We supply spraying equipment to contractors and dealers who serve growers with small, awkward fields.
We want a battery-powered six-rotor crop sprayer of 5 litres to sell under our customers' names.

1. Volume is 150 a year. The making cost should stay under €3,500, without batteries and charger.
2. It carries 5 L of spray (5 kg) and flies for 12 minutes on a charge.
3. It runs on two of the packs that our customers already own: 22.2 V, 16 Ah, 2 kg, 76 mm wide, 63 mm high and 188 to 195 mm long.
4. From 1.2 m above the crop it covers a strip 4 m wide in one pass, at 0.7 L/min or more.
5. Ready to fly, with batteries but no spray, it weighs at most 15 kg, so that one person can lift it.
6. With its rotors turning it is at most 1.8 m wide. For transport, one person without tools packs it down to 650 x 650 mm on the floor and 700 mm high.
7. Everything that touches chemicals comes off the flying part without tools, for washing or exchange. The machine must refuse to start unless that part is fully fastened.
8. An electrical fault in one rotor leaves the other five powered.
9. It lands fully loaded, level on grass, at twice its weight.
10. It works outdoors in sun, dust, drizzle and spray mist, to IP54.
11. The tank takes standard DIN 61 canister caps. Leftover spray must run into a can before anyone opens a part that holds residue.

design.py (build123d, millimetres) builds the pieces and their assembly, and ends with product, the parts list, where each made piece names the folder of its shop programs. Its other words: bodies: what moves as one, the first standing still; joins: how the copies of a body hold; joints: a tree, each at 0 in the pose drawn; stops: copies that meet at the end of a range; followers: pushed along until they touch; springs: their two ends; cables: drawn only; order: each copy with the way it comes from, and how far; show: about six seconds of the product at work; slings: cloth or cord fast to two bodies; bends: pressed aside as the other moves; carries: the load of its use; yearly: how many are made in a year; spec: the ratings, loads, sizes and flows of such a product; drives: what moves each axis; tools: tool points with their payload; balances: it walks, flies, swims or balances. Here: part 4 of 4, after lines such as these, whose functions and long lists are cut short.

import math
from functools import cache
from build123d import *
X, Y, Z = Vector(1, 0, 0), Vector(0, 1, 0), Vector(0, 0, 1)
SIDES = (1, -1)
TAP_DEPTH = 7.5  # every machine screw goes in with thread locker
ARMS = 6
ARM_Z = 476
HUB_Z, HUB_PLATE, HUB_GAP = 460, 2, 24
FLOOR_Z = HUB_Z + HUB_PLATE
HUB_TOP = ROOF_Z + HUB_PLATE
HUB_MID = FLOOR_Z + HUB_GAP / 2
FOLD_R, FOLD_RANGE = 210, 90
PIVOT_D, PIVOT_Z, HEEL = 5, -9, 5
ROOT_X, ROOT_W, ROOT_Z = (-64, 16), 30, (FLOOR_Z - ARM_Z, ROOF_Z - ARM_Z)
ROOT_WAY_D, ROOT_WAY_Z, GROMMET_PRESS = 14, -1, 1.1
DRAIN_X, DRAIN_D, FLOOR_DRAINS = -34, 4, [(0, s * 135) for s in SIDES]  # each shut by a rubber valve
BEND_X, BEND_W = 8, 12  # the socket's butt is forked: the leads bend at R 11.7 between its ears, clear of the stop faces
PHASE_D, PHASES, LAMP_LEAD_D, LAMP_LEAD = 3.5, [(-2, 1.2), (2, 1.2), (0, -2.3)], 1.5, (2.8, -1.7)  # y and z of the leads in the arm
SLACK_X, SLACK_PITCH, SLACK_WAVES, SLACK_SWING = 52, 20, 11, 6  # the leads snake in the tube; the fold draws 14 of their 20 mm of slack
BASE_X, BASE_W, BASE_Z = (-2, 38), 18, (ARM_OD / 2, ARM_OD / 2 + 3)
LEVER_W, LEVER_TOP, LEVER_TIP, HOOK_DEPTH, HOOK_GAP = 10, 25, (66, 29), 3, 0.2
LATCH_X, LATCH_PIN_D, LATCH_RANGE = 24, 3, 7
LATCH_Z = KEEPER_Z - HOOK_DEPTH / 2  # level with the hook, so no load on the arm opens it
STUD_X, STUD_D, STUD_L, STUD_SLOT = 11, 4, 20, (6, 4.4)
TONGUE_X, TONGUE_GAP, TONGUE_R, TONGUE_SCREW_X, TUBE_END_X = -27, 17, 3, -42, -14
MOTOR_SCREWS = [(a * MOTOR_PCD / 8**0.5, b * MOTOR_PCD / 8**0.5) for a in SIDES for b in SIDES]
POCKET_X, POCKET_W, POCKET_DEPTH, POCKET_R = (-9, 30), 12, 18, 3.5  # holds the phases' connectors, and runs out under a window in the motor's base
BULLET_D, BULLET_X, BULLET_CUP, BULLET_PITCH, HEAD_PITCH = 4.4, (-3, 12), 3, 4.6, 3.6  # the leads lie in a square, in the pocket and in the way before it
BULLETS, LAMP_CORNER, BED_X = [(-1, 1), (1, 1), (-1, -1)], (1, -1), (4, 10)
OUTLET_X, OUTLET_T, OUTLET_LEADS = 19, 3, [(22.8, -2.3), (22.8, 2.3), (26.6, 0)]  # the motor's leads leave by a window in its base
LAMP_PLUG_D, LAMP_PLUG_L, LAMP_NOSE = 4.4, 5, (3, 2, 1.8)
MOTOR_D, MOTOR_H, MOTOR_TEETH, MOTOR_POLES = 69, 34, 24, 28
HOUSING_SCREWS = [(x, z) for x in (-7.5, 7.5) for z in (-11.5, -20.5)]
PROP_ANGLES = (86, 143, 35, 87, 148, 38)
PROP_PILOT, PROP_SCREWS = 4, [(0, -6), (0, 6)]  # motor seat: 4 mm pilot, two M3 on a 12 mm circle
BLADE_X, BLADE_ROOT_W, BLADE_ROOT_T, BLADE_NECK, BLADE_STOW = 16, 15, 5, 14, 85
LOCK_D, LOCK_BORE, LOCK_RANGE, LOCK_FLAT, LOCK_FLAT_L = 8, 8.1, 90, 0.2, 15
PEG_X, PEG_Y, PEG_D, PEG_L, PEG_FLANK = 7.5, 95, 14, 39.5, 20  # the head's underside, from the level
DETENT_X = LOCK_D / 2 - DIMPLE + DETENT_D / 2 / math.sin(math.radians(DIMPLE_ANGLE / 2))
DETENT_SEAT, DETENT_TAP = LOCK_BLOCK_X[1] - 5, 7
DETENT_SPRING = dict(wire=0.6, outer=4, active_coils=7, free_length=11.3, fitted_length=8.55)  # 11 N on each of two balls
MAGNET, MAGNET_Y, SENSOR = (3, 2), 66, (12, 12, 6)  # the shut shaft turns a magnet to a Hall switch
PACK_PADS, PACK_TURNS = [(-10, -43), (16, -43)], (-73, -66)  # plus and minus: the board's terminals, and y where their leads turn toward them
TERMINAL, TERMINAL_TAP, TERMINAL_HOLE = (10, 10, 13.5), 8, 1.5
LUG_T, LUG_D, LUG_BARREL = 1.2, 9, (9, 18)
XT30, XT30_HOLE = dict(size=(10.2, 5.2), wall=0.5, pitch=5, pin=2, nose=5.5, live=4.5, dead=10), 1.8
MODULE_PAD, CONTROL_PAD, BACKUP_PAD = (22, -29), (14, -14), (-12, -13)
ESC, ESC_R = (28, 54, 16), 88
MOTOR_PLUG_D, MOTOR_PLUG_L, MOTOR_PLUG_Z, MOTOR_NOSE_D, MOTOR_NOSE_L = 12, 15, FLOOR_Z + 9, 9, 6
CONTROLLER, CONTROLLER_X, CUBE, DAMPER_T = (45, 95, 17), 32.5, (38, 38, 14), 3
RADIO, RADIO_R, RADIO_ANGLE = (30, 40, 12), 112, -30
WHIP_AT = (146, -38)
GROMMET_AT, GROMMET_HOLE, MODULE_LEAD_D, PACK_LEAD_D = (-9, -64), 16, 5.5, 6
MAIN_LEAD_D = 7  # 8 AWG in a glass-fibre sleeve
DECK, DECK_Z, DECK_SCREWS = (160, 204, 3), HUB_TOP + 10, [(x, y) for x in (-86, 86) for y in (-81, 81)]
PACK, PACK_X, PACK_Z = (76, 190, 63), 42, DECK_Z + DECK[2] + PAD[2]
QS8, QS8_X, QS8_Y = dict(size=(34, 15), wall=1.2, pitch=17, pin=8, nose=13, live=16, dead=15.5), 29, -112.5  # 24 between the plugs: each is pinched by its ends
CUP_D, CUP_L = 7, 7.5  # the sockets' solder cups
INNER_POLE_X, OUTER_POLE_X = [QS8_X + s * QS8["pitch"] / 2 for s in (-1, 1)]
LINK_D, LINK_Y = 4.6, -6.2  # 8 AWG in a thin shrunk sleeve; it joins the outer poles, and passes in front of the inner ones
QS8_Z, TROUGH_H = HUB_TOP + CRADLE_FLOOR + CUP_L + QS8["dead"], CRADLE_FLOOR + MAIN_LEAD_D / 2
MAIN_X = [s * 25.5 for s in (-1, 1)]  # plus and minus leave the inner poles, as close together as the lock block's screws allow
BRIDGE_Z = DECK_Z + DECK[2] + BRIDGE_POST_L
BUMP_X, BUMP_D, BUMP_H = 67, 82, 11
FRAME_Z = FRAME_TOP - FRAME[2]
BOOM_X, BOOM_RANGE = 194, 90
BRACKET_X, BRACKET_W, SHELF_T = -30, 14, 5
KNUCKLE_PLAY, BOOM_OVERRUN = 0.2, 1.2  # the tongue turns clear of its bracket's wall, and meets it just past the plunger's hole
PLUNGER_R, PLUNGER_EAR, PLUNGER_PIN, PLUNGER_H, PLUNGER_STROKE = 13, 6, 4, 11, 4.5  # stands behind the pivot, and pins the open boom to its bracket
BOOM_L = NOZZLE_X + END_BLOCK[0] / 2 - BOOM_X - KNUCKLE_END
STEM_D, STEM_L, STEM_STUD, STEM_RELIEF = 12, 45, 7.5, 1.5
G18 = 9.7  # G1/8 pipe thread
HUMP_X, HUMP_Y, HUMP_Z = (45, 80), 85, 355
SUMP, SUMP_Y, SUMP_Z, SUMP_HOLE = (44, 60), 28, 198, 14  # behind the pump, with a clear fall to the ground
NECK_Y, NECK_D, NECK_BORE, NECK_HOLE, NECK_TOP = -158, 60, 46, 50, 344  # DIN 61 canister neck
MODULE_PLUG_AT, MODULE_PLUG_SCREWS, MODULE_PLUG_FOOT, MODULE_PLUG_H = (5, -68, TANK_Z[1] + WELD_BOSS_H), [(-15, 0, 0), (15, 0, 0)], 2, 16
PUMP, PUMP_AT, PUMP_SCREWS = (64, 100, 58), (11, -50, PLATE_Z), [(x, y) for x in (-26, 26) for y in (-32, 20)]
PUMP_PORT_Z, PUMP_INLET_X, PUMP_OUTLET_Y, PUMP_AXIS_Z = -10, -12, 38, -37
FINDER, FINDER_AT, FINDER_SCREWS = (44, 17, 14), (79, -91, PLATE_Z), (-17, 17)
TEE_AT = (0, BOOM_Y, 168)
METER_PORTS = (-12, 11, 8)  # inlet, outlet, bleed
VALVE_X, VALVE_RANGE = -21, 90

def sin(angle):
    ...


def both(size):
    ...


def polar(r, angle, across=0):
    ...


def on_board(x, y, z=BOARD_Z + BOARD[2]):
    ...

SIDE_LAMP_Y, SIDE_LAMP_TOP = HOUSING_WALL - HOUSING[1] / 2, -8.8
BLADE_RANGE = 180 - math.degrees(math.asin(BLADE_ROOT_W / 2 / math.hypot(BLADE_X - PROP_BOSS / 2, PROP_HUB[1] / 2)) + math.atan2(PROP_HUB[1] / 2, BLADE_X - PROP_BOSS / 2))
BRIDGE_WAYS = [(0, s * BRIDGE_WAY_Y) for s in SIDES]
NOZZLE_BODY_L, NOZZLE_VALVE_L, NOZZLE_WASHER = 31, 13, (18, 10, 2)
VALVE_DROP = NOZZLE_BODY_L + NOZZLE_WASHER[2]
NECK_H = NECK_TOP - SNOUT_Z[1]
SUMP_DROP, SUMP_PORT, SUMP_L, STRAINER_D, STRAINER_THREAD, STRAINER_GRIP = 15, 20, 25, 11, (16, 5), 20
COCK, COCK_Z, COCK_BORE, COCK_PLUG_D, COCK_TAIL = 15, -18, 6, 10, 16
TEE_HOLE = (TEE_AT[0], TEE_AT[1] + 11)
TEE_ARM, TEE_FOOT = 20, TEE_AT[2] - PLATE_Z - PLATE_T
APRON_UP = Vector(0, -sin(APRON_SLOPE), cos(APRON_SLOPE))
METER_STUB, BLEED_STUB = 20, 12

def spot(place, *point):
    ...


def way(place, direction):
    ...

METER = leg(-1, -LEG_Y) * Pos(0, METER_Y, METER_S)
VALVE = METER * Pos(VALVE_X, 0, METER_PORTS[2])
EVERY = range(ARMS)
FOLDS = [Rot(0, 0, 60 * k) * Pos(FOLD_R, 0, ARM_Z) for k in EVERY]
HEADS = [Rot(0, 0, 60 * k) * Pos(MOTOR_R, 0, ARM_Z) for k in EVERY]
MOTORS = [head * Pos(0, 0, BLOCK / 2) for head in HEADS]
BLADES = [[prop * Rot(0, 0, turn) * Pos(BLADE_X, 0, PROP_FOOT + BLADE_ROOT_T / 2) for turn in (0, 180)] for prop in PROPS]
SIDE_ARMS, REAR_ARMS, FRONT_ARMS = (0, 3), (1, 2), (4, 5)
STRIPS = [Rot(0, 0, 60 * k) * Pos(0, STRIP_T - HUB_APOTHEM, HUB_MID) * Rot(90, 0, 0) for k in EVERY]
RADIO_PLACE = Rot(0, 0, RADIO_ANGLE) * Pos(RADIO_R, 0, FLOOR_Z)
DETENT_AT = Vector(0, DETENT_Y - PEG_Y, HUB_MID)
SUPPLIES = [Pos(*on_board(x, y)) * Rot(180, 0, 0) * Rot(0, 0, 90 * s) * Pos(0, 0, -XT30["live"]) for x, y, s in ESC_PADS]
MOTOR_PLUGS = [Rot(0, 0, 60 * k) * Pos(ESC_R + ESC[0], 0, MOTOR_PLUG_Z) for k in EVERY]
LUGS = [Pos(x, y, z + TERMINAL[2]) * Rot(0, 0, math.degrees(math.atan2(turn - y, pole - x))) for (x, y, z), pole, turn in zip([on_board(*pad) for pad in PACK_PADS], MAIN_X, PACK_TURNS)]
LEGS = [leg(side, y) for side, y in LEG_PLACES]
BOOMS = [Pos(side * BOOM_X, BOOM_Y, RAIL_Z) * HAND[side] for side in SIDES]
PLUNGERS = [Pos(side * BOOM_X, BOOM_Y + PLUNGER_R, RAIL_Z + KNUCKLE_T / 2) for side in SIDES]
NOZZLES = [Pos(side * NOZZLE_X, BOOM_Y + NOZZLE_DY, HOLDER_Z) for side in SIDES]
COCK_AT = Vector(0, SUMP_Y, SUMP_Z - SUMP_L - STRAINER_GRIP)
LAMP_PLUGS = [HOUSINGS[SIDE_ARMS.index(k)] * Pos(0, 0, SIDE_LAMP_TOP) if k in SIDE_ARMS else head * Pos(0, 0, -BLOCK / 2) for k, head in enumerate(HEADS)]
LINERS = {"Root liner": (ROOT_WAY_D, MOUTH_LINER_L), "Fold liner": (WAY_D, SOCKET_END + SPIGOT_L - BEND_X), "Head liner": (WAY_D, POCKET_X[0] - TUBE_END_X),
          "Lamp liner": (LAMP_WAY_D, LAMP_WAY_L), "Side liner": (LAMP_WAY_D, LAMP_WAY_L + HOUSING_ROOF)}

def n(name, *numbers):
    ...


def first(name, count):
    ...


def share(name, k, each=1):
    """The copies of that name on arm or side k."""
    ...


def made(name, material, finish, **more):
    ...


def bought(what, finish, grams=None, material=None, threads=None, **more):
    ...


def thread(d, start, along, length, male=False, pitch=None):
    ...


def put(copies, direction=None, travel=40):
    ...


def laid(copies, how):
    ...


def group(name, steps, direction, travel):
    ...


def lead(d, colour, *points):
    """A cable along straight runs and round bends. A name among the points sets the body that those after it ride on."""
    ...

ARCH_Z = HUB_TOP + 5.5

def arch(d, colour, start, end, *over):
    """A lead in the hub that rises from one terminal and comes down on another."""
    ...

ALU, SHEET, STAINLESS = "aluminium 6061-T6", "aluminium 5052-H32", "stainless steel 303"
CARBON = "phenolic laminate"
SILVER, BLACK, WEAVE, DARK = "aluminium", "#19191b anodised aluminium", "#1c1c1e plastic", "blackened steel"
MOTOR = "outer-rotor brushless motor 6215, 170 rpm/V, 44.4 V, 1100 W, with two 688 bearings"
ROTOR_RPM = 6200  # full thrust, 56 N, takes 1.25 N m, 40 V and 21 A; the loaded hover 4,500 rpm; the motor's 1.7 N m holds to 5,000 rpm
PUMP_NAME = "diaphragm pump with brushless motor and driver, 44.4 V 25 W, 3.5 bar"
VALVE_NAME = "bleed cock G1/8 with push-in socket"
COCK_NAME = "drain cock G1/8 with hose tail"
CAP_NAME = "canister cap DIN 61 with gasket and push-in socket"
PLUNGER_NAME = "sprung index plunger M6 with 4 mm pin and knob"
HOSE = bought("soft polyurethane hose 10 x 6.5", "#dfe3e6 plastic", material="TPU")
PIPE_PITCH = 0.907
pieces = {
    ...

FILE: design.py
    **made("Drop stem", ALU, BLACK, threads=[thread(6, (0, 0, STEM_L + STEM_RELIEF), Z, STEM_STUD - STEM_RELIEF, True, 1)]), **made("Nozzle holder", SHEET, SILVER),
    **made("Lower plate", SHEET, SILVER), **made("Upper plate", SHEET, SILVER), **made("Front strip", SHEET, SILVER), **made("Edge strip", SHEET, SILVER),
    **made("Root block", ALU, SILVER), **made("Lock block", ALU, SILVER), **made("Rear lock block", ALU, SILVER), **made("Lock shaft", STAINLESS, "stainless steel"), **made("Lock knob", ALU, BLACK),
    **made("Detent spring", "stainless steel 304", "stainless steel"), **made("Power board", "FR4", "green plastic"), **made("Socket cradle", "PA12", "black plastic"), **made("Pack stop", "PA12", "black plastic"),
    **made("Lead clamp", "PA12", "black plastic"), **made("Pack buffer", "foam", "dark grey rubber"), **made("Phase grommet", "rubber EPDM", "black rubber"),
    **made("Damper pad", "foam", "dark grey rubber"), **made("Battery deck", CARBON, WEAVE), **made("Battery pad", "rubber EPDM", "black rubber"),
    **made("Bridge post", "acetal (POM)", "black plastic"), **made("Receiver bridge", CARBON, WEAVE), **made("Crown post", ALU, SILVER),
    **made("Canopy seal", "foam", "light grey rubber"), **made("Canopy", "ASA", "white plastic"),
    **made("Pivot pin", "stainless steel 17-4 PH", "stainless steel"), **made("Arm socket", ALU, SILVER), **made("Arm tube", CARBON, WEAVE),  # the pin is hardened
    **made("Latch base", ALU, SILVER), **made("Latch lever", "aluminium 7075-T6", "#c8202a anodised aluminium"), **made("Latch spring", "stainless steel 304", "stainless steel"),
    **made("Latch guard", "stainless steel 304", DARK), **made("Motor block", ALU, SILVER), **made("End cap", SHEET, SILVER), **made("Lamp housing", ALU, SILVER),
    **made("Blade bush", STAINLESS, "stainless steel"),
    **made("Propeller hub", ALU, SILVER), **made("Propeller cap CCW", SHEET, SILVER, folder="propeller_cap"), **made("Propeller cap CW", SHEET, BLACK, folder="propeller_cap"),
    **{name: bought(size, "stainless steel", material="stainless steel 304") for size, names in {
        "ISO7380 M2.5x5": ["Tube screw"], "ISO7380 M2.5x6": ["Lamp screw"], "ISO7380 M3x6": ["Board screw", "Standoff screw"], "ISO7380 M3x12": ["Seat screw"], "ISO7380 M3x14": ["Socket screw"],
        "ISO7380 M3x8": ["Plate screw", "Pump screw", "Eye screw", "Lower screw", "Upper screw", "Deck screw"], "ISO7380 M3x10": ["Bridge screw"],
        "ISO7380 M3x20": ["Leg screw", "Rail screw", "Knuckle screw", "Propeller screw"], "ISO7380 M4x8": ["Crown screw"], "ISO7380 M4x20": ["Tank screw"],
        "ISO7380 M4x10": ["Holder screw", "Peg screw"], "ISO7380 M4x12": ["Frame screw"], "ISO7380 M5x8": ["Lug screw"], "ISO4762 M2x8": ["Jaw screw"], "ISO4762 M3x30": ["Motor screw"],
        "ISO4762 M3x35": ["Side motor screw", "Bracket screw"], "ISO4762 M3x25": ["Clip screw"], "ISO4762 M3x20": ["Clamp screw"], "ISO10642 M3x8": ["Latch screw"],
        "ISO4026 M3x6": ["Knob screw"], "ISO4026 M5x5": ["Detent screw"], "ISO10511 M3": ["Socket nut", "Seat nut"], "large washer 4.3 x 12 x 1": ["Tank washer", "Peg washer"], "spacer sleeve 6 x 4.2 x 13": ["Tank sleeve"],
        "TAPPING 2.2x9.5": ["Pinch screw", "Guide screw", "Stop screw"], "TAPPING 2.2x6.5": ["Plug screw"], "DIN6799 4": ["Pivot clip"], "DIN6799 6": ["Lock clip"], "BALL 4": ["Detent ball"],
        "ISO2338 3x18": ["Latch pin"], "ISO2338 2.5x8": ["Stop pin"], "ISO2338 3x6": ["Dowel"], "STANDOFF M3x6": ["Board standoff"],
        "ISO10511 M4": ["Blade nut"], "DIN137 M6": ["Wave washer"]}.items() for name in names},
    **{name: bought(size, DARK, material="stainless steel 304") for name, size in (
        ("Strip screw", "ISO7380 M2.5x8"), ("Cap screw", "ISO7380 M2.5x8"), ("End screw", "ISO4762 M3x10"), ("Apron screw", "TAPPING 2.2x6.5"))},
    "Blade screw": bought("ISO10642 M4x20", "zinc steel"),  # class 10.9
    "Blade washer": bought("PTFE washer 6.2 x 14 x 0.8", "white plastic", material="PTFE"),
    "Deck standoff": bought("hexagon spacer M3 x 10, tapped through", "stainless steel", material=STAINLESS, threads=[thread(3, (0, 0, 0), Z, DECK_Z - HUB_TOP)]),
    "Seat": bought("rubber buffer 18 x 15, 55 Shore A, on an oval steel foot", "black rubber", 9, "rubber EPDM"),
    "Fold brake": bought("rubber pad 7 x 3, 80 Shore A", "black rubber", material="rubber NBR"),
    "Latch stud": bought("shoulder screw 4 x 20, M3", "stainless steel", material="stainless steel 304", threads=[thread(3, (0, 0, 0), -Z, 7, True)]),
    "Boom screw": bought("shoulder screw 5 x 6, M4", "stainless steel", material="stainless steel 304", threads=[thread(4, (0, 0, 0), -Z, SHELF_T + 1, True)]),
    "Plunger body": bought(PLUNGER_NAME, "stainless steel", 5, threads=[thread(6, (0, 0, 0), -Z, 5.5, True)]),
    "Plunger pin": bought(PLUNGER_NAME, "black plastic", 3),
    "Canopy screw": bought("knurled thumb screw M4 x 8.5", "#4a2a78 paint", 2, ALU, [thread(4, (0, 0, 0), -Z, 8.5, True)]),
    "Canopy washer": bought("sealing washer 4 x 8 x 1.2", "white rubber", material="silicone"),
    "Boom clip": bought("nylon spring clip for 14 mm tube", "black plastic", material="PA6", flexible=True),
    "Skid plug": bought("soft plug for tube 18 x 1.5", "grey rubber", material="TPE"),
    "Tank neck": bought("spin-weld canister neck DIN 61", "#e9e7e6 plastic", material="HDPE", threads=[thread(NECK_D, (0, 0, NECK_H), -Z, 20, True, 6)]),
    "Tank cap": bought(CAP_NAME, "white plastic", material="HDPE", threads=[thread(NECK_D, (0, 0, 0), -Z, 20, pitch=6)]),
    "Cap collet": bought(CAP_NAME, "black plastic", material="acetal (POM)"),
    "Sump elbow": bought("spin-weld strainer elbow with push-in socket", "white plastic", material="HDPE", threads=[thread(STRAINER_THREAD[0], (0, 0, -SUMP_L), Z, STRAINER_THREAD[1], pitch=1.5)]),
    "Sump strainer": bought("screw-in strainer M16 x 1.5, 50 mesh, with O-ring and G1/8 drain port", "white plastic", material="PP",
                            threads=[thread(STRAINER_THREAD[0], (0, 0, 0), Z, STRAINER_THREAD[1], True, 1.5), thread(G18, (0, 0, -STRAINER_GRIP), Z, 8, pitch=PIPE_PITCH)]),
    "Drain cock": bought(COCK_NAME, "light grey plastic", 8, threads=[thread(G18, (0, 0, 0), Z, 6, True, PIPE_PITCH)]),
    "Drain handle": bought(COCK_NAME, "red plastic", 2),
    "Breather": bought("spin-weld tank breather with float", "white plastic", material="HDPE"),
    "Weld boss": bought("spin-weld screw boss", "white plastic", material="HDPE"),
    "Hose collar": bought("nylon hose tie, 6 wide", "black plastic", material="PA6", flexible=True),
    "Hose tie": bought("nylon hose tie, 6 wide, natural", "white plastic", material="PA6", flexible=True),
    "Nozzle washer": bought("bonded sealing washer G1/8", "stainless steel", material="stainless steel 304"),
    "Module plug": bought("sealed plug pair, 2 + 4 poles, 30 A", "#e8b830 plastic", 16),
    "Pump case": bought(PUMP_NAME, "black plastic", 300, threads=[thread(3, (x, y, 0), -Z, TAP_DEPTH) for x, y in PUMP_SCREWS]),
    "Pump rotor": bought(PUMP_NAME, "steel", 88),
    "Rangefinder": bought("laser rangefinder 5 V 0.6 W", "black plastic", 12, threads=[thread(3, (x, 0, 0), -Z, TAP_DEPTH) for x in FINDER_SCREWS]),
    "Tee": bought("push-in tee for 10 mm hose, with foot", "black plastic", 18, threads=[thread(3, (0, TEE_HOLE[1] - TEE_AT[1], -TEE_FOOT), Z, TAP_DEPTH)]),
    "Flow meter": bought("turbine flow meter 5 V with push-in sockets", "black plastic", 28, threads=[thread(G18, (-BLEED_STUB, 0, METER_PORTS[2]), X, 6, pitch=PIPE_PITCH)]),
    "Band": bought("stainless band clamp 5 x 0.6", "stainless steel", material="stainless steel 304", flexible=True),
    "Valve body": bought(VALVE_NAME, "light grey plastic", 8, threads=[thread(G18, (-VALVE_X - BLEED_STUB, 0, 0), X, 5, True, PIPE_PITCH)]),
    "Valve plug": bought(VALVE_NAME, "red plastic", 2),
    "Hose fitting": bought("push-in fitting G1/8 for 10 mm hose", "stainless steel", 18, threads=[thread(G18, (0, 0, 0), -Z, 9, True, PIPE_PITCH)]),
    "Nozzle body": bought("nozzle body G1/8", "black plastic", 7, "acetal (POM)", [thread(G18, (0, 0, z), way_in, 8, pitch=PIPE_PITCH) for z, way_in in ((0, -Z), (-NOZZLE_BODY_L, Z))]),
    "Drip valve": bought("anti-drip check valve with strainer", "#5a3426 plastic", 8, "acetal (POM)", [thread(G18, (0, 0, 0), Z, 8, True, PIPE_PITCH), thread(16, (0, 0, -NOZZLE_VALVE_L), -Z, 8, True, 1.5)]),
    "Nozzle cap": bought("nozzle cap with 110 degree tip, 0.4 L/min", "black plastic", 5, "acetal (POM)", [thread(16, (0, 0, 0), -Z, 9, pitch=1.5)]),
    **{name + " hose": HOSE for name in ("Suction", "Pressure", "Feed", "Bleed", "Right", "Left")},
    **{name: bought(f"soft cable sleeve for a hole of {d}, cut {length:g} long", "black rubber", material="silicone") for name, (d, length) in LINERS.items() if name != "Fold liner"},
    "Fold liner": bought("thin PTFE sleeve for a hole of {}, cut {} long".format(*LINERS["Fold liner"]), "white plastic", material="PTFE", flexible=True),  # the leads slide in it
    "Grommet": bought("slit rubber grommet 5.5 x 16 x 2", "black rubber", material="rubber EPDM"),
    "Root grommet": bought("slit sealing grommet 14 x 10 for four leads", "black rubber", material="rubber EPDM"),
    "Drain valve": bought("rubber drain valve for a hole of 4", "light grey rubber", material="silicone"),
    "Strip seal": bought("closed-cell foam tape 2 x 1.5, cut 135 long", "light grey rubber", material="foam"),
    "Shaft seal": bought("sealing washer 7.6 x 20 x 2", "black rubber", material="rubber EPDM"),
    "Lock magnet": bought("MAGNET 3x2", "chrome"),
    "Peg magnet": bought("MAGNET 4x3", "chrome"),
    **{name: bought("potted unipolar Hall switch 20 mT, 5 V 0.05 W", "black plastic", 2) for name in ("Lock sensor", "Peg sensor")},
    "Board terminal": bought("press-fit screw terminal M5, 16 pins, 180 A", "zinc steel", material="brass C360", threads=[thread(5, (0, 0, TERMINAL[2]), -Z, TERMINAL_TAP)]),
    "Cable lug": bought("crimped ring lug M5 for 8 AWG with shrunk sleeve, 150 A", "zinc steel", material="copper"),
    "Supply socket": bought("XT30 board socket, 30 A", "#e8b830 plastic", 1),
    "Supply plug": bought("XT30 plug, 30 A", "#e8b830 plastic", 1),
    "Motor plug": bought("keyed latching motor plug, 3 + 2 poles, 30 A", "black plastic", 6),
    "Phase connector": bought("3.5 mm bullet connector pair with shrunk sleeves, 50 A", "black plastic", 1.5),
    "Connector bed": bought("polyamide hot-melt resin, 0.5 ml", "black plastic", material="resin"),
    "Lamp plug": bought("keyed two-pole micro plug, 1 A", "black plastic", 0.3),
    "Speed controller": bought("potted speed controller 44.4 V 60 A with motor socket and lamp output", "black plastic", 62),
    "Flight controller": bought("cube flight controller on its carrier, 5 V 3 W", "dark grey plastic", 75),
    "Radio": bought("2.4 GHz control and telemetry radio, 5 V 2 W", "black plastic", 24),
    "Telemetry antenna": bought("2.4 GHz rod antenna", "black plastic", 6),
    "Control antenna": bought("2.4 GHz whip antenna", "orange plastic", 2),
    "Heat sink": bought("stick-on heat sink 28 x 28 x 11", SILVER, material="aluminium 6063-T6"),
    "Pack socket": bought("QS8 socket with shrouded 8 mm pins, 150 A", "black plastic", 20),
    "Pack plug": bought("QS8-S anti-spark plug with sunk contacts, 150 A", "black plastic", 22),
    "Battery pack": bought("lithium-polymer battery pack 6S 22.2 V 16 Ah with balance lead", "#30343a plastic", 1980),  # watched by the flight controller, which turns home on low voltage, and by its charger
    "Battery strap": bought("hook-and-loop strap 20 x 500", "black fabric", 9, "fabric"),
    "Satellite receiver": bought("satellite receiver with compass, 5 V 0.5 W", "black plastic", 32),
    "Side lamp": bought("LED position lamp 12 V 1 W", "clear", 9, threads=[thread(2.5, (x, SIDE_LAMP_Y, z), Y, 6) for x, z in HOUSING_SCREWS]),
    "Rear lamp": bought("red LED lamp 12 V 1 W", "red plastic", 2),
    "Front lamp": bought("green LED lamp 12 V 1 W", "green plastic", 2),
    "Motor stator": bought(MOTOR, "black paint", 150, threads=[thread(3, (x, y, 0), Z, 7) for x, y in MOTOR_SCREWS]),
    "Motor winding": bought(MOTOR, "copper", 62),
    "Motor outer ring": bought(MOTOR, "steel", 3),
    "Motor inner ring": bought(MOTOR, "steel", 1),
    "Motor bell": bought(MOTOR, "black paint", 120, threads=[thread(3, (x, y, MOTOR_H), -Z, 8.5) for x, y in PROP_SCREWS]),
    "Blade CCW": bought("folding propeller blade 20 x 6.5 inch with a 6 mm eye, anticlockwise", "#9a9cae plastic", 19),
    "Blade CW": bought("folding propeller blade 20 x 6.5 inch with a 6 mm eye, clockwise", "#9a9cae plastic", 19),
}

bodies = {
    "module": [],
    "hub": [copy for count, names in {
        1: ("Lower plate", "Upper plate", "Front strip", "Shaft seal", "Lock block", "Rear lock block", "Lock sensor", "Power board", "Grommet", "Damper pad", "Flight controller", "Radio", "Telemetry antenna",
            "Control antenna", "Socket cradle", "Battery deck", "Receiver bridge", "Crown post", "Crown screw", "Canopy seal", "Canopy", "Canopy washer", "Canopy screw"),
        2: ("Detent spring", "Detent screw", "Heat sink", "Board terminal", "Cable lug", "Lug screw", "Pack socket", "Pack plug", "Lead clamp", "Peg sensor", "Battery pad", "Pack stop", "Battery pack",
            "Pack buffer", "Battery strap", "Bridge post", "Satellite receiver"),
        3: ("Socket screw", "Socket nut"), 4: ("Deck standoff", "Standoff screw", "Deck screw", "Bridge screw"), 5: ("Edge strip",),
        6: ("Root block", "Root liner", "Root grommet", "Board standoff", "Board screw", "Supply socket", "Supply plug", "Speed controller", "Motor plug", "Stop screw", "Pivot pin", "Pivot clip"),
        7: ("Drain valve",), 12: ("Strip seal",), 16: ("Dowel",), 24: ("Strip screw",), 28: ("Lower screw", "Upper screw")}.items() for name in names for copy in first(name, count)],
    "lock": ["Lock shaft-1", "Lock clip-1", "Lock knob-1", "Knob screw-1", "Stop pin-1", "Lock magnet-1"],
    "detent 1": ["Detent ball-1"],
    "detent 2": ["Detent ball-2"],
    "pump rotor": ["Pump rotor-1"],
    "valve plug": ["Valve plug-1"],
    "drain handle": ["Drain handle-1"],
}
joints = [
    {"name": "release", "type": "slide", "on": "module", "moves": "hub", "at": (PEG_X, -PEG_Y, HUB_Z), "axis": Z, "range": [0, 40], "after": {"lock": LOCK_RANGE}, "comes_out": True, "lifts_off": True},  # once unlocked, only its weight keeps the body on the pegs; the module's plug is parted first
    {"name": "lock", "type": "hinge", "on": "hub", "moves": "lock", "at": (0, -PEG_Y, HUB_MID), "axis": -Y, "range": [0, LOCK_RANGE], "holds_by": ["Detent ball-1", "Lock shaft-1"]},
    *[{"name": f"detent {k}", "type": "slide", "on": "hub", "moves": f"detent {k}", "at": DETENT_AT + X * side * DETENT_X, "axis": X * -side, "range": [-1.1, 0]} for k, side in enumerate(SIDES, 1)],
    {"name": "pump", "type": "hinge", "on": "module", "moves": "pump rotor", "at": Vector(PUMP_AT) + Z * PUMP_AXIS_Z, "axis": Y},
    {"name": "bleed valve", "type": "hinge", "on": "module", "moves": "valve plug", "at": VALVE.position, "axis": -Y, "range": [0, VALVE_RANGE], "holds_by": ["Valve plug-1", "Valve body-1"]},
    {"name": "drain cock", "type": "hinge", "on": "module", "moves": "drain handle", "at": COCK_AT + Z * COCK_Z, "axis": Y, "range": [0, VALVE_RANGE], "holds_by": ["Drain handle-1", "Drain cock-1"]},
]
stops = [{"joint": "lock", "at": angle, "between": ["Stop pin-1", "Front strip-1"]} for angle in (0, LOCK_RANGE)] + [{"joint": "release", "at": 0, "between": ["Lower plate-1", "Seat-1"]}]
springs = [{"copy": f"Detent spring-{k}", "from": ["hub", DETENT_AT + X * side * DETENT_SEAT], "to": [f"detent {k}", DETENT_AT + X * side * (DETENT_SEAT - DETENT_SPRING["fitted_length"])]}
           for k, side in enumerate(SIDES, 1)]
drives = [{"joint": "pump", "by": ["Pump case-1", "Pump rotor-1"], "rated": 0.06, "peak": 0.12, "speed": 18000}]
CLAMP_HALVES = ["Clamp half " + copy for copy in ("B-1", "A-1", "A-2", "B-2")]
CLAMP_CAPS = ["Clamp cap " + copy for copy in ("A-1", "B-1", "B-2", "A-2")]
STRIP_COPIES = ["Front strip-1", *first("Edge strip", 5)]
BOOM_BRACKETS = ["Boom bracket-1", "Left boom bracket-1"]
joins = [
    *[[f"Leg foot-{k + 1}", f"Skid-{k // 2 + 1}", "weld"] for k in range(4)],  # TIG
    *[[f"Skid plug-{k + 1}", f"Skid-{k % 2 + 1}", "press"] for k in range(4)],
    *[[f"{end}-{k}", f"Leg tube-{k}", "glue"] for end in ("Leg head", "Leg foot") for k in range(1, 5)],
    *[[jaws[k], held, "clamp"] for jaws in (CLAMP_HALVES, CLAMP_CAPS) for k in range(4) for held in (f"Leg tube-{k + 1}", ("Front rail-1", "Rear rail-1")[k % 2])],
    *[[copy, "Front rail-1", "clamp"] for copy in first("Apron bracket", 2)],
    *[[copy, rail, "glue"] for copy, rail in zip(first("Rail plug", 3), ("Front rail-1", "Front rail-1", "Rear rail-1"))],
    *[[copy, held, "clamp"] for copy in first("Band", 2) for held in ("Leg tube-3", "Flow meter-1")],
    *[[copy, "Tank-1", "weld"] for copy in ["Tank neck-1", "Sump elbow-1", "Breather-1", *first("Weld boss", 2)]],  # spin-welded
    *[[copy, hose, "tie"] for name in ("Hose collar", "Hose tie") for copy, hose in zip(first(name, 2), ("Right hose-1", "Left hose-1"))],
    *[[f"{hose} hose-1", end, "press"] for hose, ends in {
        "Suction": ("Sump elbow-1", "Pump case-1"), "Pressure": ("Pump case-1", "Flow meter-1"), "Feed": ("Flow meter-1", "Tee-1"), "Bleed": ("Valve body-1", "Tank cap-1"),
        "Right": ("Tee-1", "Hose fitting-1"), "Left": ("Tee-1", "Hose fitting-2")}.items() for end in ends],
    *[[copy, "Lower plate-1", "press"] for copy in first("Board standoff", 6)], ["Grommet-1", "Lower plate-1", "snap"],
    *[[copy, held, "press"] for k, held in enumerate(first("Root block", ARMS) + ["Lock block-1", "Rear lock block-1"]) for copy in share("Dowel", k, 2)],
    *[[copy, held, "press"] for copy, held in zip(first("Drain valve", 7), first("Root block", ARMS)[1:] + ["Lower plate-1"] * 2)],
    *[[copy, strip, "glue"] for k, strip in enumerate(STRIP_COPIES) for copy in share("Strip seal", k, 2)], ["Shaft seal-1", "Front strip-1", "glue"], ["Lock magnet-1", "Lock shaft-1", "glue"],
    *[[copy, "Power board-1", "solder"] for copy in first("Supply socket", ARMS)],
    *[[copy, "Lower plate-1", "glue"] for copy in first("Speed controller", ARMS) + ["Damper pad-1", "Radio-1", "Lock sensor-1", "Control antenna-1"]],
    *[[f"{plug}-{k + 1}", f"{socket}-{k + 1}", "press"] for k in EVERY for plug, socket in (("Supply plug", "Supply socket"), ("Motor plug", "Speed controller"))],
    ["Canopy seal-1", "Upper plate-1", "glue"], ["Flight controller-1", "Damper pad-1", "glue"], ["Telemetry antenna-1", "Root block-1", "glue"], ["Stop pin-1", "Lock knob-1", "press"],
    *[join for k in (1, 2) for join in (
        [f"Heat sink-{k}", f"Root block-{SIDE_ARMS[k - 1] + 1}", "glue"], [f"Pack plug-{k}", f"Pack socket-{k}", "press"], [f"Battery pad-{k}", "Battery deck-1", "glue"],
        [f"Peg magnet-{k}", f"Lock peg-{k}", "glue"], [f"Peg sensor-{k}", "Upper plate-1", "glue"], [f"Pack buffer-{k}", "Pack stop-1", "glue"],
        [f"Pack socket-{k}", "Socket cradle-1", "glue"], [f"Board terminal-{k}", "Power board-1", "press"],
        [f"Battery strap-{k}", "Battery deck-1", "tie"], [f"Battery strap-{k}", "Battery pack-1", "tie"], [f"Battery strap-{k}", "Battery pack-2", "tie"],
        [f"Satellite receiver-{k}", "Receiver bridge-1", "glue"], [f"Boom knuckle-{k}", f"Boom tube-{k}", "glue"], [f"Boom end-{k}", f"Boom tube-{k}", "glue"],
        [f"Hose guide-{k}", f"Boom tube-{k}", "clamp"])],
]


def boom_steps(k):
    out, one = X * SIDES[k], lambda name: f"{name}-{k + 1}"
    return [put(one("Boom tube")), put(one("Boom knuckle"), -out), put(one("Knuckle screw"), Z), put(one("Hose guide"), out, BOOM_L), put(share("Guide screw", k, 2), -Y),
            put(one("Boom end"), out), put(share("End screw", k, 2), Z), put(one("Drop stem"), -Z), put(one("Nozzle holder"), -Z), put(one("Holder screw"), -Z),
            put(one("Hose fitting"), Z, 12), put(one("Nozzle body"), -Z), put(one("Nozzle washer"), -Z), put(one("Drip valve"), -Z), put(one("Nozzle cap"), -Z)]


def copies_in(steps):
    return [copy for step in steps for copy in step["put"]]


BOOM_NAMES = ("right boom", "left boom")
for k, name in enumerate(BOOM_NAMES):
    plunger, barrel, pin = name + " plunger", f"Plunger body-{k + 1}", f"Plunger pin-{k + 1}"
    bodies[name] = copies_in(boom_steps(k)) + [f"Hose collar-{k + 1}", f"Hose tie-{k + 1}", barrel]
    bodies[plunger] = [pin]
    joints += [
        {"name": name, "type": "hinge", "on": "module", "moves": name, "at": BOOMS[k].position, "axis": Z * -SIDES[k], "range": [-BOOM_OVERRUN, BOOM_RANGE], "after": {plunger: PLUNGER_STROKE}, "holds_by": [pin, BOOM_BRACKETS[k]]},
        {"name": plunger, "type": "slide", "on": name, "moves": plunger, "at": PLUNGERS[k].position, "axis": Z, "range": [0, PLUNGER_STROKE]}]
    stops += [{"joint": name, "at": -BOOM_OVERRUN, "between": [f"Boom knuckle-{k + 1}", BOOM_BRACKETS[k]]}, {"joint": name, "at": BOOM_RANGE, "between": [f"Boom tube-{k + 1}", f"Boom clip-{k + 1}"]}]
    stops += [{"joint": plunger, "at": lift, "between": [pin, barrel]} for lift in (0, PLUNGER_STROKE)]

arm_order, arm_leads, stowed = [], [], {}

for k in EVERY:
    one, arm, latch, rotor = lambda name: f"{name}-{k + 1}", f"arm {k + 1}", f"latch {k + 1}", f"rotor {k + 1}"
    fold, head, out, across = FOLDS[k], HEADS[k], way(FOLDS[k], X), way(FOLDS[k], Y)
    hand = ("CCW", "CW")[k % 2]
    blades, prop_cap = share("Blade " + hand, k // 2, 2), f"Propeller cap {hand}-{k // 2 + 1}"
    if k in SIDE_ARMS:
        j = SIDE_ARMS.index(k)
        liner, lamp_copy = f"Side liner-{j + 1}", f"Side lamp-{j + 1}"
        under = [put(share("Lamp housing", j), -Z), put(liner, -Z), put(share("Side motor screw", j, 4), -Z, 60)]
        lamp_screws = [put(share("Lamp screw", j, 4), -Y)]
    else:
        j = (REAR_ARMS + FRONT_ARMS).index(k)
        liner, lamp_copy = f"Lamp liner-{j + 1}", f"{('Rear lamp', 'Front lamp')[j // 2]}-{j % 2 + 1}"
        under, lamp_screws = [put(share("Motor screw", j, 4) + [liner], -Z)], []
        joins.append([lamp_copy, one("Motor block"), "glue"])
    lamp_steps = [put(lamp_copy), put(one("Lamp plug"), Z, 10)]
    turning = [one("Motor bell"), *share("Motor inner ring", k, 2)]
    pair = lambda name: share(name, k, 2)
    propeller = [put(one("Propeller hub")), put(pair("Blade screw"), -Z), put(pair("Blade bush"), Z), put(blades, Z), put(pair("Blade washer"), Z), put(pair("Wave washer"), Z), put(prop_cap, Z), put(pair("Blade nut"), Z)]
    steps = [put(one("Arm socket")), put(pair("Fold brake")[0], across), put(pair("Fold brake")[1], -across), put(one("Fold liner"), out, 60),
             put(one("Arm tube"), out), put(one("Latch base"), Z), put(one("Latch screw"), Z), put(one("Latch lever"), Z), put(one("Latch pin"), across),
             put(one("Latch spring"), Z), put(one("Latch stud"), Z), put(one("Latch guard"), Z), put(one("Motor block"), out), put(one("Head liner"), out, 50), put(one("Tube screw"), Z),
             put(one("End cap"), out), put(share("Cap screw", k, 4), out),
             # The harness is threaded in from the fold, its small ends one behind the other; they are mated above the pocket and laid in.
             *[put(copy, Z, 25) for copy in reversed(share("Phase connector", k, len(BULLETS)))], laid(one("Connector bed"), "poured"), put(one("Phase grommet"), Z, 10),
             put([one("Motor stator"), one("Motor winding"), *share("Motor outer ring", k, 2), *turning], Z), *under]
    plug_way = {"put": [one("Motor plug")], "path": [out * (MOTOR_NOSE_L + 1), Z * (ARM_Z + ROOT_WAY_Z - MOTOR_PLUG_Z), out * 120]}
    arm_order += [plug_way, put(one("Root grommet"), out, 35), *group(arm, [*steps, *group(f"lamp {k + 1}", lamp_steps, -Z, 40), *lamp_screws,
                                                                             *group(f"propeller {k + 1}", propeller, Z, 40), put(pair("Propeller screw"), Z)], Z, 60),
                  put(one("Pivot pin"), -across), put(one("Pivot clip"), Z, 15)]
    bodies[latch] = [one("Latch lever")]
    bodies[rotor] = turning + pair("Propeller screw") + [copy for copy in copies_in(propeller) if copy not in blades]
    bodies[arm] = [copy for copy in copies_in(steps + lamp_steps + lamp_screws) if copy not in bodies[latch] + turning]
    joins += [[one("Arm tube"), one("Arm socket"), "glue"], [one("Arm tube"), one("Motor block"), "glue"], [one("Latch pin"), one("Latch base"), "press"], [one("Latch guard"), one("Latch base"), "glue"],
              [one("Fold liner"), one("Arm socket"), "press"], [one("Head liner"), one("Motor block"), "press"], [liner, one("Motor block"), "press"],
              [one("Phase grommet"), one("Motor block"), "glue"], [one("Lamp plug"), lamp_copy, "press"],
              *[[one("Connector bed"), copy, "glue"] for copy in [one("Motor block"), *share("Phase connector", k, len(BULLETS))]],
              *[[one(name), one("Root block"), "press"] for name in ("Root liner", "Root grommet")], *[[copy, one("Arm socket"), "glue"] for copy in pair("Fold brake")]]
    inward = math.copysign(BLADE_STOW, sin(PROP_ANGLES[k] - 60 * k))
    before = {f"blade {k + 1}a": inward, f"blade {k + 1}b": -inward, latch: LATCH_RANGE}
    stowed.update(before)
    joints += [
        {"name": f"fold {k + 1}", "type": "hinge", "on": "hub", "moves": arm, "at": spot(fold, 0, 0, PIVOT_Z), "axis": across, "range": [0, FOLD_RANGE], "after": before, "holds_by": [one("Latch lever"), one("Root block")]},
        {"name": latch, "type": "hinge", "on": arm, "moves": latch, "at": spot(fold, LATCH_X, 0, LATCH_Z), "axis": across, "range": [0, LATCH_RANGE]},
        {"name": rotor, "type": "hinge", "on": arm, "moves": rotor, "at": MOTORS[k].position, "axis": Z * SIDES[k % 2]}]
    stops += [{"joint": f"fold {k + 1}", "at": angle, "between": [one("Arm socket"), one("Root block")]} for angle in (0, FOLD_RANGE)]
    stops += [{"joint": latch, "at": 0, "between": [one("Latch lever"), one("Root block")]}, {"joint": latch, "at": LATCH_RANGE, "between": [one("Latch lever"), one("Latch base")]}]
    springs.append({"copy": one("Latch spring"), "from": [latch, spot(fold, STUD_X, 0, LEVER_TOP)], "to": [arm, spot(fold, STUD_X, 0, BASE_Z[1] + STUD_L)]})
    drives.append({"joint": rotor, "by": [one("Motor stator"), one("Motor bell")], "rated": 1.0, "peak": 1.7, "speed": 6 * ROTOR_RPM})
    for copy, washer, place, letter in zip(blades, pair("Blade washer"), BLADES[k], "ab"):
        blade = f"blade {k + 1}{letter}"
        bodies[blade] = [copy]
        joints.append({"name": blade, "type": "hinge", "on": rotor, "moves": blade, "at": place.position, "axis": Z, "range": [-BLADE_RANGE, BLADE_RANGE], "holds_by": [washer, copy]})
    aside = {4: -2, 5: 2}.get(k, 0)  # the front controllers' leads keep clear of the main leads
    on_esc = lambda r, y: (*polar(ESC_R + r, 60 * k, y + aside), FLOOR_Z + ESC[2])
    for s, colour in zip((-1, 1), ("red", "black")):
        start = spot(SUPPLIES[k], s * XT30["pitch"] / 2, 0, -XT30["dead"])
        round_cube = [(x, CUBE[1] / 2 + 8 - 2 * s) for x in (3 + s, CONTROLLER_X + CUBE[0] / 2 + 5)] if k == 0 else []
        arm_leads.append(arch(3.5, colour, start, on_esc(14, -7 * s), *round_cube, *[on_esc(-18, 10 - 3 * s)] * (k == 5)))
    signal_from = ((48, -30), (32, 36), (20, 40), (14, 26), (14, -28), (32, -36))[k]
    arm_leads.append(arch(2, "white", (*signal_from, FLOOR_Z + DAMPER_T + CONTROLLER[2]), on_esc(6, 0), *[(-66, -28)] * (k == 4)))
    inside = lambda y, z: ["hub", *[spot(MOTOR_PLUGS[k], MOTOR_PLUG_L + x, y, z) for x in (0, 3)], spot(fold, ROOT_X[0] + 4, y, z), spot(fold, -HEEL, y, z), arm, spot(fold, BEND_X, y, z),
                           *[spot(fold, SLACK_X + SLACK_PITCH * w, y + SLACK_SWING * (-1)**w * (0 < w <= SLACK_WAVES), z) for w in range(SLACK_WAVES + 1)]]
    square = lambda x, corner, pitch: spot(head, x, corner[0] * pitch / 2, corner[1] * pitch / 2)
    head_way = lambda corner: [square(x, corner, HEAD_PITCH) for x in (TUBE_END_X - 10, POCKET_X[0])]
    for place, corner, (x, y), colour in zip(PHASES, BULLETS, OUTLET_LEADS, ("red", "black", "yellow")):
        arm_leads.append(lead(PHASE_D, colour, *inside(*place), *head_way(corner), *[square(BULLET_X[0] + x, corner, BULLET_PITCH) for x in (-1, BULLET_CUP)]))
        arm_leads.append(lead(PHASE_D, colour, arm, *[square(BULLET_X[1] + x, corner, BULLET_PITCH) for x in (-BULLET_CUP, 1)], spot(head, x, y, corner[1] * BULLET_PITCH / 2), spot(MOTORS[k], x, y, 7)))
    arm_leads.append(lead(LAMP_LEAD_D, "black", *inside(*LAMP_LEAD), *head_way(LAMP_CORNER), spot(head, 0, 1, -HEAD_PITCH / 2), spot(LAMP_PLUGS[k], 0, 0, LAMP_PLUG_L)))

order = [
    put("Module frame-1"), put(first("Seat", 4) + first("Lock peg", 2), Z), put(first("Seat screw", 8) + first("Peg washer", 2), -Z), put(first("Seat nut", 8) + first("Peg magnet", 2), Z), put(first("Peg screw", 2), -Z),
    put(first("Leg head", 4) + first("Tank post", 4), -Z), put(first("Frame screw", 12), Z),
    *[step for k in range(2) for down in [-way(LEGS[2 * k], Z)] for step in (
        put(share("Leg tube", k, 2), down), *group(f"skid {k + 1}", [put(f"Skid-{k + 1}"), put(share("Leg foot", k, 2), -down)], down, 40))],
    put(n("Leg screw", 1, 3, 5, 7), -Y, 25), put(n("Leg screw", 2, 4, 6, 8), -Y, 25), put(n("Skid plug", 1, 2), Y), put(n("Skid plug", 3, 4), -Y),
    *group("tank", [put("Tank-1"), put("Sump elbow-1", -Z), put("Sump strainer-1", -Z), put(["Drain cock-1", "Drain handle-1"], -Z),
                    put(["Tank neck-1", "Breather-1", *first("Weld boss", 2)], Z), put("Module plug-1", Z), put(first("Plug screw", 2), Z),
                    put(["Tank cap-1", "Cap collet-1"], Z), put(first("Tank washer", 4), Z)], -Z, 170),
    put(first("Tank sleeve", 4), -Z), put(n("Tank washer", 5, 6, 7, 8), -Z), put(first("Tank screw", 4), -Z),
    put(CLAMP_HALVES[0::2], Y, 20), put(CLAMP_HALVES[1::2], -Y, 20),
    *group("front rail", [
        put("Front rail-1"), put("Rail plug-1", -X, 50), put("Rail plug-2", X, 72), put("Apron bracket-1", X, 60), put("Apron bracket-2", -X, 80), put(first("Pinch screw", 2), -Y), put(n("Plate post", 1, 2), -Z), put(n("Rail screw", 1, 2), Z),
        put("Apron-1", APRON_UP), put(first("Apron screw", 4), APRON_UP)], -Y, 130),
    *group("rear rail", [put("Rear rail-1"), put("Rail plug-3", X, 125), put("Plate post-3", -Z), put("Rail screw-3", Z)], Y, 70),
    put(CLAMP_CAPS[0::2], -Y), put(first("Clip arm", 2), -Y), put(n("Clamp screw", 1, 2) + first("Clip screw", 4), -Y),
    put(CLAMP_CAPS[1::2], Y), put(BOOM_BRACKETS, Y), put(n("Clamp screw", 3, 4) + first("Bracket screw", 4), Y),
    *[put(f"{name}-{k + 1}", X * side) for k, side in enumerate(SIDES) for name in ("Boom clip", "Jaw screw")],
    *group("pump plate", [put("Pump plate-1"), put(["Pump case-1", "Pump rotor-1"], -Z), put("Rangefinder-1", -Z), put(first("Pump screw", 6), Z), put("Tee-1", Z), put("Plate screw-4", -Z)], -Z, 50),
    put(first("Plate screw", 3), -Z),
    *group("meter", [put("Flow meter-1"), put(["Valve body-1", "Valve plug-1"], -way(METER, X))], -Y, 40), laid(first("Band", 2), "tied"),
    put(first("Hose eye", 2), Z, 15), put(first("Eye screw", 2), Z, 12),
    *[step for k, name in enumerate(BOOM_NAMES) for step in group(name, boom_steps(k), X * SIDES[k], 40)], put(first("Boom screw", 2), Z, 15),
    *[put([f"Plunger body-{k}", f"Plunger pin-{k}"], Z, 15) for k in (1, 2)],
    *[laid(f"{name} hose-1", "threaded") for name in ("Suction", "Pressure", "Feed", "Bleed", "Right", "Left")], laid(first("Hose collar", 2) + first("Hose tie", 2), "tied"),
    *group("hub floor", [put("Lower plate-1"), put(first("Board standoff", 6) + ["Grommet-1"], -Z), put(first("Root block", ARMS) + ["Lock block-1", "Rear lock block-1", "Lock sensor-1"], Z),
                         put(first("Dowel", 16), -Z), put(first("Lower screw", 28), -Z), put(["Telemetry antenna-1", "Control antenna-1", *first("Drain valve", 7)], -Z)], Z, 45),
    *[put(f"Root liner-{k + 1}", -way(FOLDS[k], X), 35) for k in EVERY],
    *[step for k, strip in enumerate(STRIP_COPIES) for out in [way(STRIPS[k], Z)] for step in (
        *group(f"strip {k + 1}", [put(strip), *[put(copy, Z * side) for copy, side in zip(share("Strip seal", k, 2), SIDES)], *[put("Shaft seal-1", -out)] * (k == 0)], out, 40), put(share("Strip screw", k, 4), out))],
    *group("lock", [put("Lock shaft-1"), put("Lock magnet-1", -Z), put("Lock knob-1", -Y), put("Knob screw-1", -Z), put("Stop pin-1", Y)], -Y, 290), put("Lock clip-1", Z),
    *[put(f"{name}-{k}", X * side, travel) for k, side in enumerate(SIDES, 1) for name, travel in (("Detent ball", 19), ("Detent spring", 16), ("Detent screw", 8))],
    *group("board", [put("Power board-1"), put(first("Board terminal", 2) + first("Supply socket", ARMS), Z)], Z, 40),
    put(["Damper pad-1", "Radio-1", *first("Speed controller", ARMS)], Z), put(first("Board screw", 6) + ["Flight controller-1"], Z), put(first("Supply plug", ARMS), Z),
    *group("hub roof", [put("Upper plate-1"), put(first("Deck standoff", 4) + first("Peg sensor", 2) + ["Socket cradle-1", "Canopy seal-1"], Z), put(first("Standoff screw", 4), -Z),
                        put(first("Pack socket", 2) + first("Lead clamp", 2), Z), put(first("Socket screw", 3), Z), put(first("Socket nut", 3), -Z)], Z, 40),
    put(first("Upper screw", 28) + first("Heat sink", 2), Z), put(first("Cable lug", 2), Z), put(first("Lug screw", 2), Z),
    *arm_order,
    *group("deck", [put("Battery deck-1"), put(first("Bridge post", 2) + first("Pack stop", 2), Z), put(first("Battery pad", 2), Z), put(first("Pack buffer", 2), -Y, 15),
                    put(n("Bridge screw", 1, 2) + first("Stop screw", 6), -Z)], Z, 40), put(first("Deck screw", 4), Z),
    *group("bridge", [put("Receiver bridge-1"), put(["Crown post-1", *first("Satellite receiver", 2)], Z), put("Crown screw-1", -Z)], Z, 40), put(n("Bridge screw", 3, 4), Z),
    *[{"put": [f"Battery pack-{k}"], "path": [Z * 8, X * side * 110]} for k, side in enumerate(SIDES, 1)], laid(first("Battery strap", 2), "tied"), put(first("Pack plug", 2), Z),
    put("Canopy-1", Z, 120), put("Canopy washer-1", Z), put("Canopy screw-1", Z),
]

# Rails. 44.4 V: two packs in series, through keyed QS8 plugs and 8 AWG to lugs on the power board's terminals; 50 A in hover, 126 A at full thrust, 150 A for seconds.
#   The unfused main leads are sleeved, clamped in the cradle's troughs on top of the roof, and beyond them clear roof and lock shaft by 4 or more; the series link is potted.
#   They leave the sockets' inner poles and the link joins the outer ones, so at the compasses their field opposes that of the plugs and pack leads.
#   No fuse is common to all rotors. Each speed controller has a 30 A fuse of its own, an XT30 plug and two 14 AWG leads (8 A, 25 A peak), so a short stops one rotor only.
#   It feeds its motor by three phases and its lamp (12 V, 0.1 A) by a twin lead inside the arm; these end in one keyed plug, which is reached through the hatch.
#   At the head each phase has a bullet connector in the pocket under the motor, and the lamp a plug: these pass the arm's ways, and motor and lamp come off without cutting.
#   The pump's own driver takes it through the module lead (0.6 A, fused at 2 A), which latches into the board and also carries 5 V, the pump's pulses and the sensors' lines;
#   the leads of flow meter and rangefinder join it at the pump's terminals.
# 5 V main, 2 A: a step-down converter behind its own 2 A fuse, only for the flight controller and, through it, radio, both receivers, the lock sensor and both peg sensors.
# 5 V backup, 2 A: a second converter and fuse, for the flight controller's second inlet and, through a 0.5 A resettable fuse, for flow meter and rangefinder.
#   The flight controller reads pack voltage and current from the board, turns home on low voltage, and sends pulses to each speed controller by a white lead.
# Stop: the transmitter's stop switch disarms all drives, as does loss of the pulses; pulling either pack plug cuts every rail.
#   They arm only while three Hall switches, each on an input of its own, say that the lock is shut and both pegs are home.
#   There are no brakes or encoders on the motors.
MAIN_Z, CARRIER_Z, CUBE_X = HUB_TOP + TROUGH_H, FLOOR_Z + DAMPER_T + CONTROLLER[2], CONTROLLER_X - CUBE[0] / 2
LINK_WAY = [(OUTER_POLE_X, -CUP_D / 2), (QS8_X, LINK_Y)]
cables = [
    *[lead(PACK_LEAD_D, colour, "hub", (side * QS8_X + x, QS8_Y, QS8_Z + QS8["live"]), (side * QS8_X + x, QS8_Y, z), (side * (PACK_X + 30), -PACK[1] / 2, z))
      for side in SIDES for x, colour in zip(both(QS8["pitch"]), ("black", "red")) for z in [PACK_Z + (45 if x * side > 0 else 54)]],
    *[lead(MAIN_LEAD_D, colour, "hub", (math.copysign(INNER_POLE_X + CUP_D / 2, x), QS8_Y + 1, MAIN_Z), (x, QS8_Y + 6, MAIN_Z), (x, turn, MAIN_Z),
           *[spot(place, end, 0, LUG_D / 2) for end in (LUG_BARREL[1] + 6, LUG_BARREL[0] + 2)])
      for x, turn, place, colour in zip(MAIN_X, PACK_TURNS, LUGS, ("red", "black"))],
    lead(LINK_D, "red", "hub", *[(side * x, QS8_Y + y, MAIN_Z) for side in SIDES for x, y in LINK_WAY[::side]]),  # the link that puts the packs in series
    *arm_leads,
    *[lead(2, "black", "hub", on_board(*pad), on_board(*pad, HUB_TOP), (CUBE_X, y, HUB_TOP)) for pad, y in ((CONTROL_PAD, -3), (BACKUP_PAD, 1))],
    lead(1.5, "black", "hub", (SENSOR[0] / 2, MAGNET_Y, FLOOR_Z + 4), (20, MAGNET_Y, FLOOR_Z + 4), (20, CONTROLLER[1] / 2, FLOOR_Z + 8)),
    *[lead(1.5, "black", "hub", (PEG_X, s * (PEG_Y - SENSOR[1] / 2), HUB_TOP + 4), (PEG_X, s * 73, HUB_TOP + 4), (14, s * 70, FLOOR_Z + 12), (14, s * CONTROLLER[1] / 2, FLOOR_Z + 12)) for s in SIDES],
    *[lead(2.5, "black", "hub", (side * (BUMP_X - 22), y, BRIDGE_Z + 8), (0, y, BRIDGE_Z + 8), (0, y, HUB_TOP), (CUBE_X, y, HUB_TOP)) for side, (_, y) in zip(SIDES, BRIDGE_WAYS)],
    lead(2, "black", "hub", (50, -40, CARRIER_Z), (50, -40, HUB_TOP + 3), (*polar(78, RADIO_ANGLE), HUB_TOP + 3), (*polar(78, RADIO_ANGLE), FLOOR_Z + 6), spot(RADIO_PLACE, -RADIO[0] / 2, 0, 6)),
    lead(1.5, "black", "hub", spot(RADIO_PLACE, RADIO[0] / 2, 14, 8), spot(RADIO_PLACE, 24, 22, 8), (139, -3, FLOOR_Z + 8.5), spot(FOLDS[0], DRAIN_X, 0, -5.5), spot(FOLDS[0], DRAIN_X, 0, ROOT_Z[0] - 1)),
    lead(1.5, "black", "hub", spot(RADIO_PLACE, RADIO[0] / 2, 8, 8), spot(RADIO_PLACE, 24, 8, 8), (*WHIP_AT, FLOOR_Z + 8), (*WHIP_AT, HUB_Z - 1)),
    lead(MODULE_LEAD_D, "black", "hub", on_board(*MODULE_PAD), on_board(*MODULE_PAD, ARCH_Z), (*GROMMET_AT, ARCH_Z), (*GROMMET_AT, FRAME_Z - 4),
         "module", (-2, -64, 400), Vector(MODULE_PLUG_AT) + Z * 32, Vector(MODULE_PLUG_AT) + Z * MODULE_PLUG_H),
    lead(5, "black", "module", Vector(MODULE_PLUG_AT) + (-5, 6, 10.5), (0, 100, HUMP_Z + 4.5), (30, 108, 342), (84, 92, 343), (100, 88, 325), (128, 56, 258), (130, -52, 246), (133, -92, 226), (134, -96, 165), (112, -70, 108), (66, -66, 98), (43, -66, 98)),
    lead(3, "black", "module", (43, -56, 100), (54, -56, 100), (70, -56, 88), (92, -58, 100), (92, -62, 136), (92, FINDER_AT[1] + FINDER[1] / 2, 136)),
    lead(2.5, "black", "module", (-21, -84, 106), (-36, -84, 106), (-75, -96, 134), (-104, -88, 136), (-131, -70, 136), (-134, -92, 160), (-136, -98, 212), spot(METER, 18, -4, -10), spot(METER, 8, -4, -10)),
    lead(3, "black", "module", *[(x, y, FRAME_Z - z) for x, y, z in ((84, -92, 0), (84, -92, 32), (58, -94, 32), (58, -96, 9), (78, -98, 9), (78, -98, 0))]),  # a cord loop tied under the frame, without its knots
]

ROTORS = [f"rotor {k + 1}" for k in EVERY]
product = {
    "name": "Six-rotor crop sprayer, 5 litre",
    "yearly": 150,
    "pieces": pieces,
    "bodies": bodies,
    "joins": joins,
    "joints": joints,
    "stops": stops,
    "followers": [{"joint": f"detent {k}", "between": [f"Detent ball-{k}", "Lock shaft-1"], "toward": 1} for k in (1, 2)],
    "slings": [["Right hose-1", "module", "right boom"], ["Left hose-1", "module", "left boom"]],
    "bends": [[f"Boom clip-{k}", f"Boom tube-{k}"] for k in (1, 2)],
    "springs": springs,
    "drives": drives,
    "tools": [{"on": "Tank-1", "at": (0, 0, 280), "payload_kg": 5}],
    "balances": True,
    "cables": cables,
    "order": order,
    "carries": [{"on": ["Tank-1"], "newtons": 50}],
    "show": [
        {"move": {name: 360 for name in ROTORS}, "seconds": 1},
        {"move": {**{name: 2880 for name in ROTORS}, "pump": 2160}, "seconds": 3, "steady": True},
        {"move": stowed, "seconds": 1},
        {"move": {f"fold {k + 1}": FOLD_RANGE for k in EVERY}, "seconds": 1.5}],
    "spec": {
        "grams": 13000,  # 9.0 kg and two packs
        "volts": 44.4, "watts": 2500, "ip": 54, "run_hours": 0.2,
        "loads": [{"on": "Motor block-1", "newtons": 56, "way": Z},  # a rotor's full thrust
                  {"in": "Tank-1", "bar": 0.05}],  # vented: only the liquid's head
        "flows": [
            *[{"of": "water", "bar": 3, "in": (0, SUMP_Y, SUMP_Z - 5), "out": spot(place, 0, 0, -VALVE_DROP - NOZZLE_VALVE_L - 11), "bore": 4} for place in NOZZLES],
            {"of": "water", "bar": 3, "in": spot(METER, 0, 0, 0), "out": (0, NECK_Y, NECK_TOP + 2), "open": {"bleed valve": VALVE_RANGE}, "shut": {"bleed valve": 0}, "bore": 3},
            {"of": "water", "in": (0, SUMP_Y, SUMP_Z - 5), "out": COCK_AT + Z * (COCK_Z - COCK / 2 - COCK_TAIL + 2), "open": {"drain cock": VALVE_RANGE}, "shut": {"drain cock": 0}, "bore": 5}]},
}
